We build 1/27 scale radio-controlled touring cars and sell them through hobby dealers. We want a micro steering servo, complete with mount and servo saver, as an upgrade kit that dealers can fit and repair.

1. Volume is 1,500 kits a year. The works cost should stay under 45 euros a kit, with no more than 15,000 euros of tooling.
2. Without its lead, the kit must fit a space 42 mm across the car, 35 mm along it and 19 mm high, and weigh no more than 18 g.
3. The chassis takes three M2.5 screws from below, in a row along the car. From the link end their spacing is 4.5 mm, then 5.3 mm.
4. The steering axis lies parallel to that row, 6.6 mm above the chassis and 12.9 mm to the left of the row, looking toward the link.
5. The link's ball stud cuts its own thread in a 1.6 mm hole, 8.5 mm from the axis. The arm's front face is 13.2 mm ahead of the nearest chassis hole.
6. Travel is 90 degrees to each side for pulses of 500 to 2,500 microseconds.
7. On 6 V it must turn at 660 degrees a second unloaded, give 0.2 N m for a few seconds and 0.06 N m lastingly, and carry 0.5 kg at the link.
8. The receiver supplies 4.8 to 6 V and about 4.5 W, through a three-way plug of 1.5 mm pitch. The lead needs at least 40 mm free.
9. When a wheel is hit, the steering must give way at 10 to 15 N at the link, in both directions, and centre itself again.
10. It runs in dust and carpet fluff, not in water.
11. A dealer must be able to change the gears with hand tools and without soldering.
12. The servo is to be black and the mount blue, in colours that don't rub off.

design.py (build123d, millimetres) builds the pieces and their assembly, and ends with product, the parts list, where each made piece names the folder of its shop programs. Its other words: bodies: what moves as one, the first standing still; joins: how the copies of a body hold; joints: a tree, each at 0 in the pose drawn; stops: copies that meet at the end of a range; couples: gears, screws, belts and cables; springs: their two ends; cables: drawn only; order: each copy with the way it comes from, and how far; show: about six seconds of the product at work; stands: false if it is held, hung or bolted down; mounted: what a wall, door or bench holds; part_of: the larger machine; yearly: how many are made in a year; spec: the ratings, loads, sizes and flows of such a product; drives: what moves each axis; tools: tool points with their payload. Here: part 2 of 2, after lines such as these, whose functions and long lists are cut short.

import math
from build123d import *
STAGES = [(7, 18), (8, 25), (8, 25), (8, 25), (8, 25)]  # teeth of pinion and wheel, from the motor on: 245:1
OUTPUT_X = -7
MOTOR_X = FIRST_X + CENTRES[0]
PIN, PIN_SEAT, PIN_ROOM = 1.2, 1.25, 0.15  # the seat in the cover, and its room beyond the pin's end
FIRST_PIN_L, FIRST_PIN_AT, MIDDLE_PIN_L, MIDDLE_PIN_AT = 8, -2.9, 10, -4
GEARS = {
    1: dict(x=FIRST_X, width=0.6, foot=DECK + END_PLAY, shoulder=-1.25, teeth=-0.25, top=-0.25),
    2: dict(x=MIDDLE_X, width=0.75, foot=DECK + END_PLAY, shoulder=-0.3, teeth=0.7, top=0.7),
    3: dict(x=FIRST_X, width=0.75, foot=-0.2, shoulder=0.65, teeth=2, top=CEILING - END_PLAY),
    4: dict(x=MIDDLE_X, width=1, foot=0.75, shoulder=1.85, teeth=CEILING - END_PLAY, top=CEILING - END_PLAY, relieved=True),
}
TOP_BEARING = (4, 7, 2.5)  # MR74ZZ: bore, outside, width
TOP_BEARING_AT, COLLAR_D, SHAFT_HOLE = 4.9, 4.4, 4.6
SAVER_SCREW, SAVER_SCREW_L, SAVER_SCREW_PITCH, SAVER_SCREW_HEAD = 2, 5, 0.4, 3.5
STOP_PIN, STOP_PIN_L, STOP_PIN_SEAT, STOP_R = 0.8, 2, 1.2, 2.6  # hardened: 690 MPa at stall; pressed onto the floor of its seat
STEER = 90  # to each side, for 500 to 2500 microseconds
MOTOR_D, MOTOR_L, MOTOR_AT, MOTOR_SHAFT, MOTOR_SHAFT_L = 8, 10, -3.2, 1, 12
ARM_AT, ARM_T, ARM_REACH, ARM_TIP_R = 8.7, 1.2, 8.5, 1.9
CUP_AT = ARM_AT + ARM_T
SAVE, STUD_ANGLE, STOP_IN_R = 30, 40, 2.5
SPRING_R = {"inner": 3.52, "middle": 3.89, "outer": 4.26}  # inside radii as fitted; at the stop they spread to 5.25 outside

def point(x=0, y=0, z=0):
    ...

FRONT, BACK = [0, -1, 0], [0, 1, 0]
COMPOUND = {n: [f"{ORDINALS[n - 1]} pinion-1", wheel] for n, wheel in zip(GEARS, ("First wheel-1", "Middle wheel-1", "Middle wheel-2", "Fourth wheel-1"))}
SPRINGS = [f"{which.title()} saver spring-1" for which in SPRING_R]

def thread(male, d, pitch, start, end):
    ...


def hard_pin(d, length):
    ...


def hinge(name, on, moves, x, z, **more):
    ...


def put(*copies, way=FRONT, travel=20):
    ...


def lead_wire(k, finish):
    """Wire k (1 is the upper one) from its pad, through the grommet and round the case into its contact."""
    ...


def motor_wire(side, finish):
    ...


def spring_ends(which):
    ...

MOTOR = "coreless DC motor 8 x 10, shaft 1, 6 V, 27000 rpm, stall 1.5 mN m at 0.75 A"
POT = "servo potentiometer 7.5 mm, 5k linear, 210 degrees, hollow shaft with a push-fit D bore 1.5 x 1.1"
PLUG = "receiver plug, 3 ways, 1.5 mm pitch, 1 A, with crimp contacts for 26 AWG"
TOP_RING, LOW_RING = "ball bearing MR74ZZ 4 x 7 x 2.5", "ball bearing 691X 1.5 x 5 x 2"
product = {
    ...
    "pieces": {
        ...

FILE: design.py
        "Saver screw": {"bought": "button head socket screw M2 x 5, head 3.5", "material": "steel", "finish": "blackened steel",
                        "threads": [thread(True, SAVER_SCREW, SAVER_SCREW_PITCH, (0, 0, 0), (0, 0, -SAVER_SCREW_L))]},
        "First pin": hard_pin(PIN, FIRST_PIN_L),
        "Middle pin": hard_pin(PIN, MIDDLE_PIN_L),
        "Stop pin": hard_pin(STOP_PIN, STOP_PIN_L),
        "Motor": {"bought": MOTOR, "material": "steel, nickel plated", "finish": "nickel", "grams": 2.4},
        "Motor shaft": {"bought": MOTOR, "material": "stainless steel", "finish": "steel", "grams": 0.07},
        "Potentiometer": {"bought": POT, "material": "PBT", "finish": "dark green plastic", "grams": 0.3},
        "Potentiometer shaft": {"bought": POT, "material": "acetal (POM)", "finish": "white plastic", "grams": 0.02},
        "Output bearing outer ring": {"bought": TOP_RING, "material": "bearing steel", "finish": "steel", "grams": 0.25},
        "Output bearing inner ring": {"bought": TOP_RING, "material": "bearing steel", "finish": "steel", "grams": 0.1},
        "Deck bearing outer ring": {"bought": LOW_RING, "material": "bearing steel", "finish": "steel", "grams": 0.14},
        "Deck bearing inner ring": {"bought": LOW_RING, "material": "bearing steel", "finish": "steel", "grams": 0.04},
        "Plug housing": {"bought": PLUG, "material": "PA66", "finish": "white plastic", "grams": 0.07},
        "Plug contact": {"bought": PLUG, "material": "phosphor bronze, tinned", "finish": "tin", "grams": 0.02},
    },
    "bodies": {
        "frame": ["Mount-1"],
        "rotor": ["Motor shaft-1", "Motor pinion-1"],
        **{f"gear {n}": pair for n, pair in COMPOUND.items()},
        "output": ["Output gear-1", "Stop pin-1", "Output bearing inner ring-1", "Deck bearing inner ring-1", "Potentiometer shaft-1",
                   "Saver hub-1", "Saver screw-1", *SPRINGS],  # the springs float on the two lugs, fixed to neither
        "saver": ["Saver arm-1", "Saver cap-1"],
    },
    "joins": [
        ["Motor-1", "Main case-1", "glue"],
        ["Potentiometer-1", "Main case-1", "glue"],
        ["Control board-1", "Potentiometer-1", "solder"],
        *[[film, "Rear cover-1", "glue"] for film in ("Insulating film-1", "Motor film-1")],  # self-adhesive
        ["First pin-1", "Main case-1", "press"],
        ["Middle pin-1", "Main case-1", "press"],
        ["Deck bearing outer ring-1", "Main case-1", "press"],
        ["Output bearing outer ring-1", "Gear cover-1", "press"],
        ["Potentiometer shaft-1", "Output gear-1", "press"],  # plastic on the D: it pulls off by hand
        ["Motor pinion-1", "Motor shaft-1", "press"],
        *[[*pair, "press"] for pair in COMPOUND.values()],
        ["Stop pin-1", "Output gear-1", "press"],
        ["Saver cap-1", "Saver arm-1", "weld"],  # ultrasonic
    ],
    "joints": [
        hinge("steer", "frame", "output", OUTPUT_X, TOP_BEARING_AT + TOP_BEARING[2] / 2, range=[-STEER, STEER]),
        hinge("saver", "output", "saver", OUTPUT_X, ARM_AT + ARM_T / 2, range=[-SAVE, SAVE]),
        # The gears run in grease on their pins
        *[hinge(f"gear {n}", "frame", f"gear {n}", gear["x"], gear["shoulder"]) for n, gear in GEARS.items()],
        hinge("rotor", "frame", "rotor", MOTOR_X, MOTOR_AT),
    ],
    "stops": [{"joint": "saver", "at": side * SAVE, "between": ["Saver arm-1", "Saver hub-1"]} for side in (-1, 1)],
    "couples": [
        {"follows": follows, "drive": drive, "ratio": -STAGES[stage][1] / STAGES[stage][0], "between": [pinion, wheel]}
        for stage, follows, drive, pinion, wheel in (
            (4, "gear 4", "steer", "Fourth pinion-1", "Output gear-1"),
            (3, "gear 3", "gear 4", "Third pinion-1", "Fourth wheel-1"),
            (2, "gear 2", "gear 3", "Second pinion-1", "Middle wheel-2"),
            (1, "gear 1", "gear 2", "First pinion-1", "Middle wheel-1"),
            (0, "rotor", "gear 1", "Motor pinion-1", "First wheel-1"))],
    "springs": [spring_ends(which) for which in SPRING_R],
    # On 6 V: 1.5 mN m x 245 x 0.55 = 0.2 N m at stall, for seconds only; 27000 rpm / 245 = 60 degrees in 0.09 s
    "drives": [{"joint": "steer", "by": ["Motor-1", "Motor shaft-1"], "rated": 0.06, "peak": 0.2, "speed": 660, "brake": False}],
    "tools": [{"on": "Saver arm-1", "at": point(OUTPUT_X, ARM_REACH, CUP_AT), "payload_kg": 0.5}],
    # Rails: +6V from the receiver (4.8 to 6 V, 0.75 A at stall) by the red and black wires to J1, for the bridge Q1 to Q4 and the regulator U1;
    #        +3V3 from U1 (3 mA) for the controller U2 and the potentiometer.
    # Pulse: yellow wire to J1, through R3 to U2. Motor: from the bridge to J2, by the two thin wires.
    # U2 reads the motor's current on a shunt under the bridge and caps it at 0.75 A, in reversals too.
    # Potentiometer: its legs are soldered into the board, the wiper goes to U2's 10-bit converter (0.2 degrees a step). No brake, no stop button.
    "cables": [lead_wire(1, "#f5b80c plastic"), lead_wire(0, "#c8382a plastic"), lead_wire(-1, "black plastic"),
               motor_wire(1, "red plastic"), motor_wire(-1, "blue plastic")],
    "order": [
        *[{"group": f"gear {n}", "steps": [{"put": [pinion]}, put(wheel, way=BACK, travel=5)]} for n, (pinion, wheel) in COMPOUND.items()],
        {"group": "motor", "steps": [{"put": ["Motor-1", "Motor shaft-1"]}, put("Motor pinion-1", travel=5)]},
        {"group": "output", "steps": [{"put": ["Output gear-1"]}, put("Stop pin-1", travel=10)]},
        {"group": "front", "steps": [{"put": ["Gear cover-1"]}, put("Output bearing outer ring-1", "Output bearing inner ring-1", travel=8)]},
        {"group": "rear", "steps": [{"put": ["Rear cover-1"]}, put("Insulating film-1", "Motor film-1", travel=8)]},
        # The springs are nested while free, and go over the wedge of the hub's lug as one pack, greased
        {"group": "springs", "steps": [{"put": SPRINGS[:1]}, *[put(spring, travel=10) for spring in SPRINGS[1:]]]},
        {"group": "saver", "steps": [
            {"put": ["Saver hub-1"]},
            put("@springs", way=BACK, travel=10),
            put("Saver screw-1", travel=10),
            put("Saver arm-1", travel=10),
            put("Saver cap-1", way=BACK, travel=5)]},
        {"group": "servo", "steps": [
            {"put": ["Main case-1"]},
            put("First pin-1", "Middle pin-1"),
            put("Deck bearing outer ring-1", "Deck bearing inner ring-1"),
            put("@motor", way=BACK),
            put("Potentiometer-1", "Potentiometer shaft-1", way=BACK),
            put("Control board-1", way=BACK),
            put("Grommet-1", way=BACK),  # on the lead, which is soldered to the board with the motor's wires
            put("@rear", way=BACK),
            *[put(f"@gear {n}") for n in GEARS],
            put("@output"),
            put("@front"),
            put(*[f"Case screw-{k}" for k in range(1, 5)], travel=25)]},
        {"put": ["Mount-1"]},
        put("@servo", way=[0, 0, 1]),
        put("Ear screw-1", "Ear screw-2"),
        put("@saver"),  # onto the spline; a straight key drives its screw through the hole in the cup
        # The plug comes on the lead, its contacts crimped and latched; here it is put on last
        put("Plug housing-1", "Plug contact-1", "Plug contact-2", "Plug contact-3", way=[0, 0, 1]),
    ],
    "show": [
        {"move": {"steer": 35}, "seconds": 0.7},
        {"move": {"steer": -35}, "seconds": 1},
        {"move": {"steer": STEER}, "seconds": 1.2},
        {"move": {"steer": -STEER}, "seconds": 1.4},
        {"move": {"steer": 0}, "seconds": 0.8},
        {"move": {"saver": SAVE}, "seconds": 0.3},
        {"move": {"saver": -SAVE}, "seconds": 0.5},
        {"move": {"saver": 0}, "seconds": 0.3},
    ],
    "spec": {
        "grams": 16,
        "mates": [["Mount-1", "M2.5"]],
        "loads": [{"joint": "steer", "newton_metres": 0.2}],
        "volts": 6,
        "watts": 4.5,
    },
}
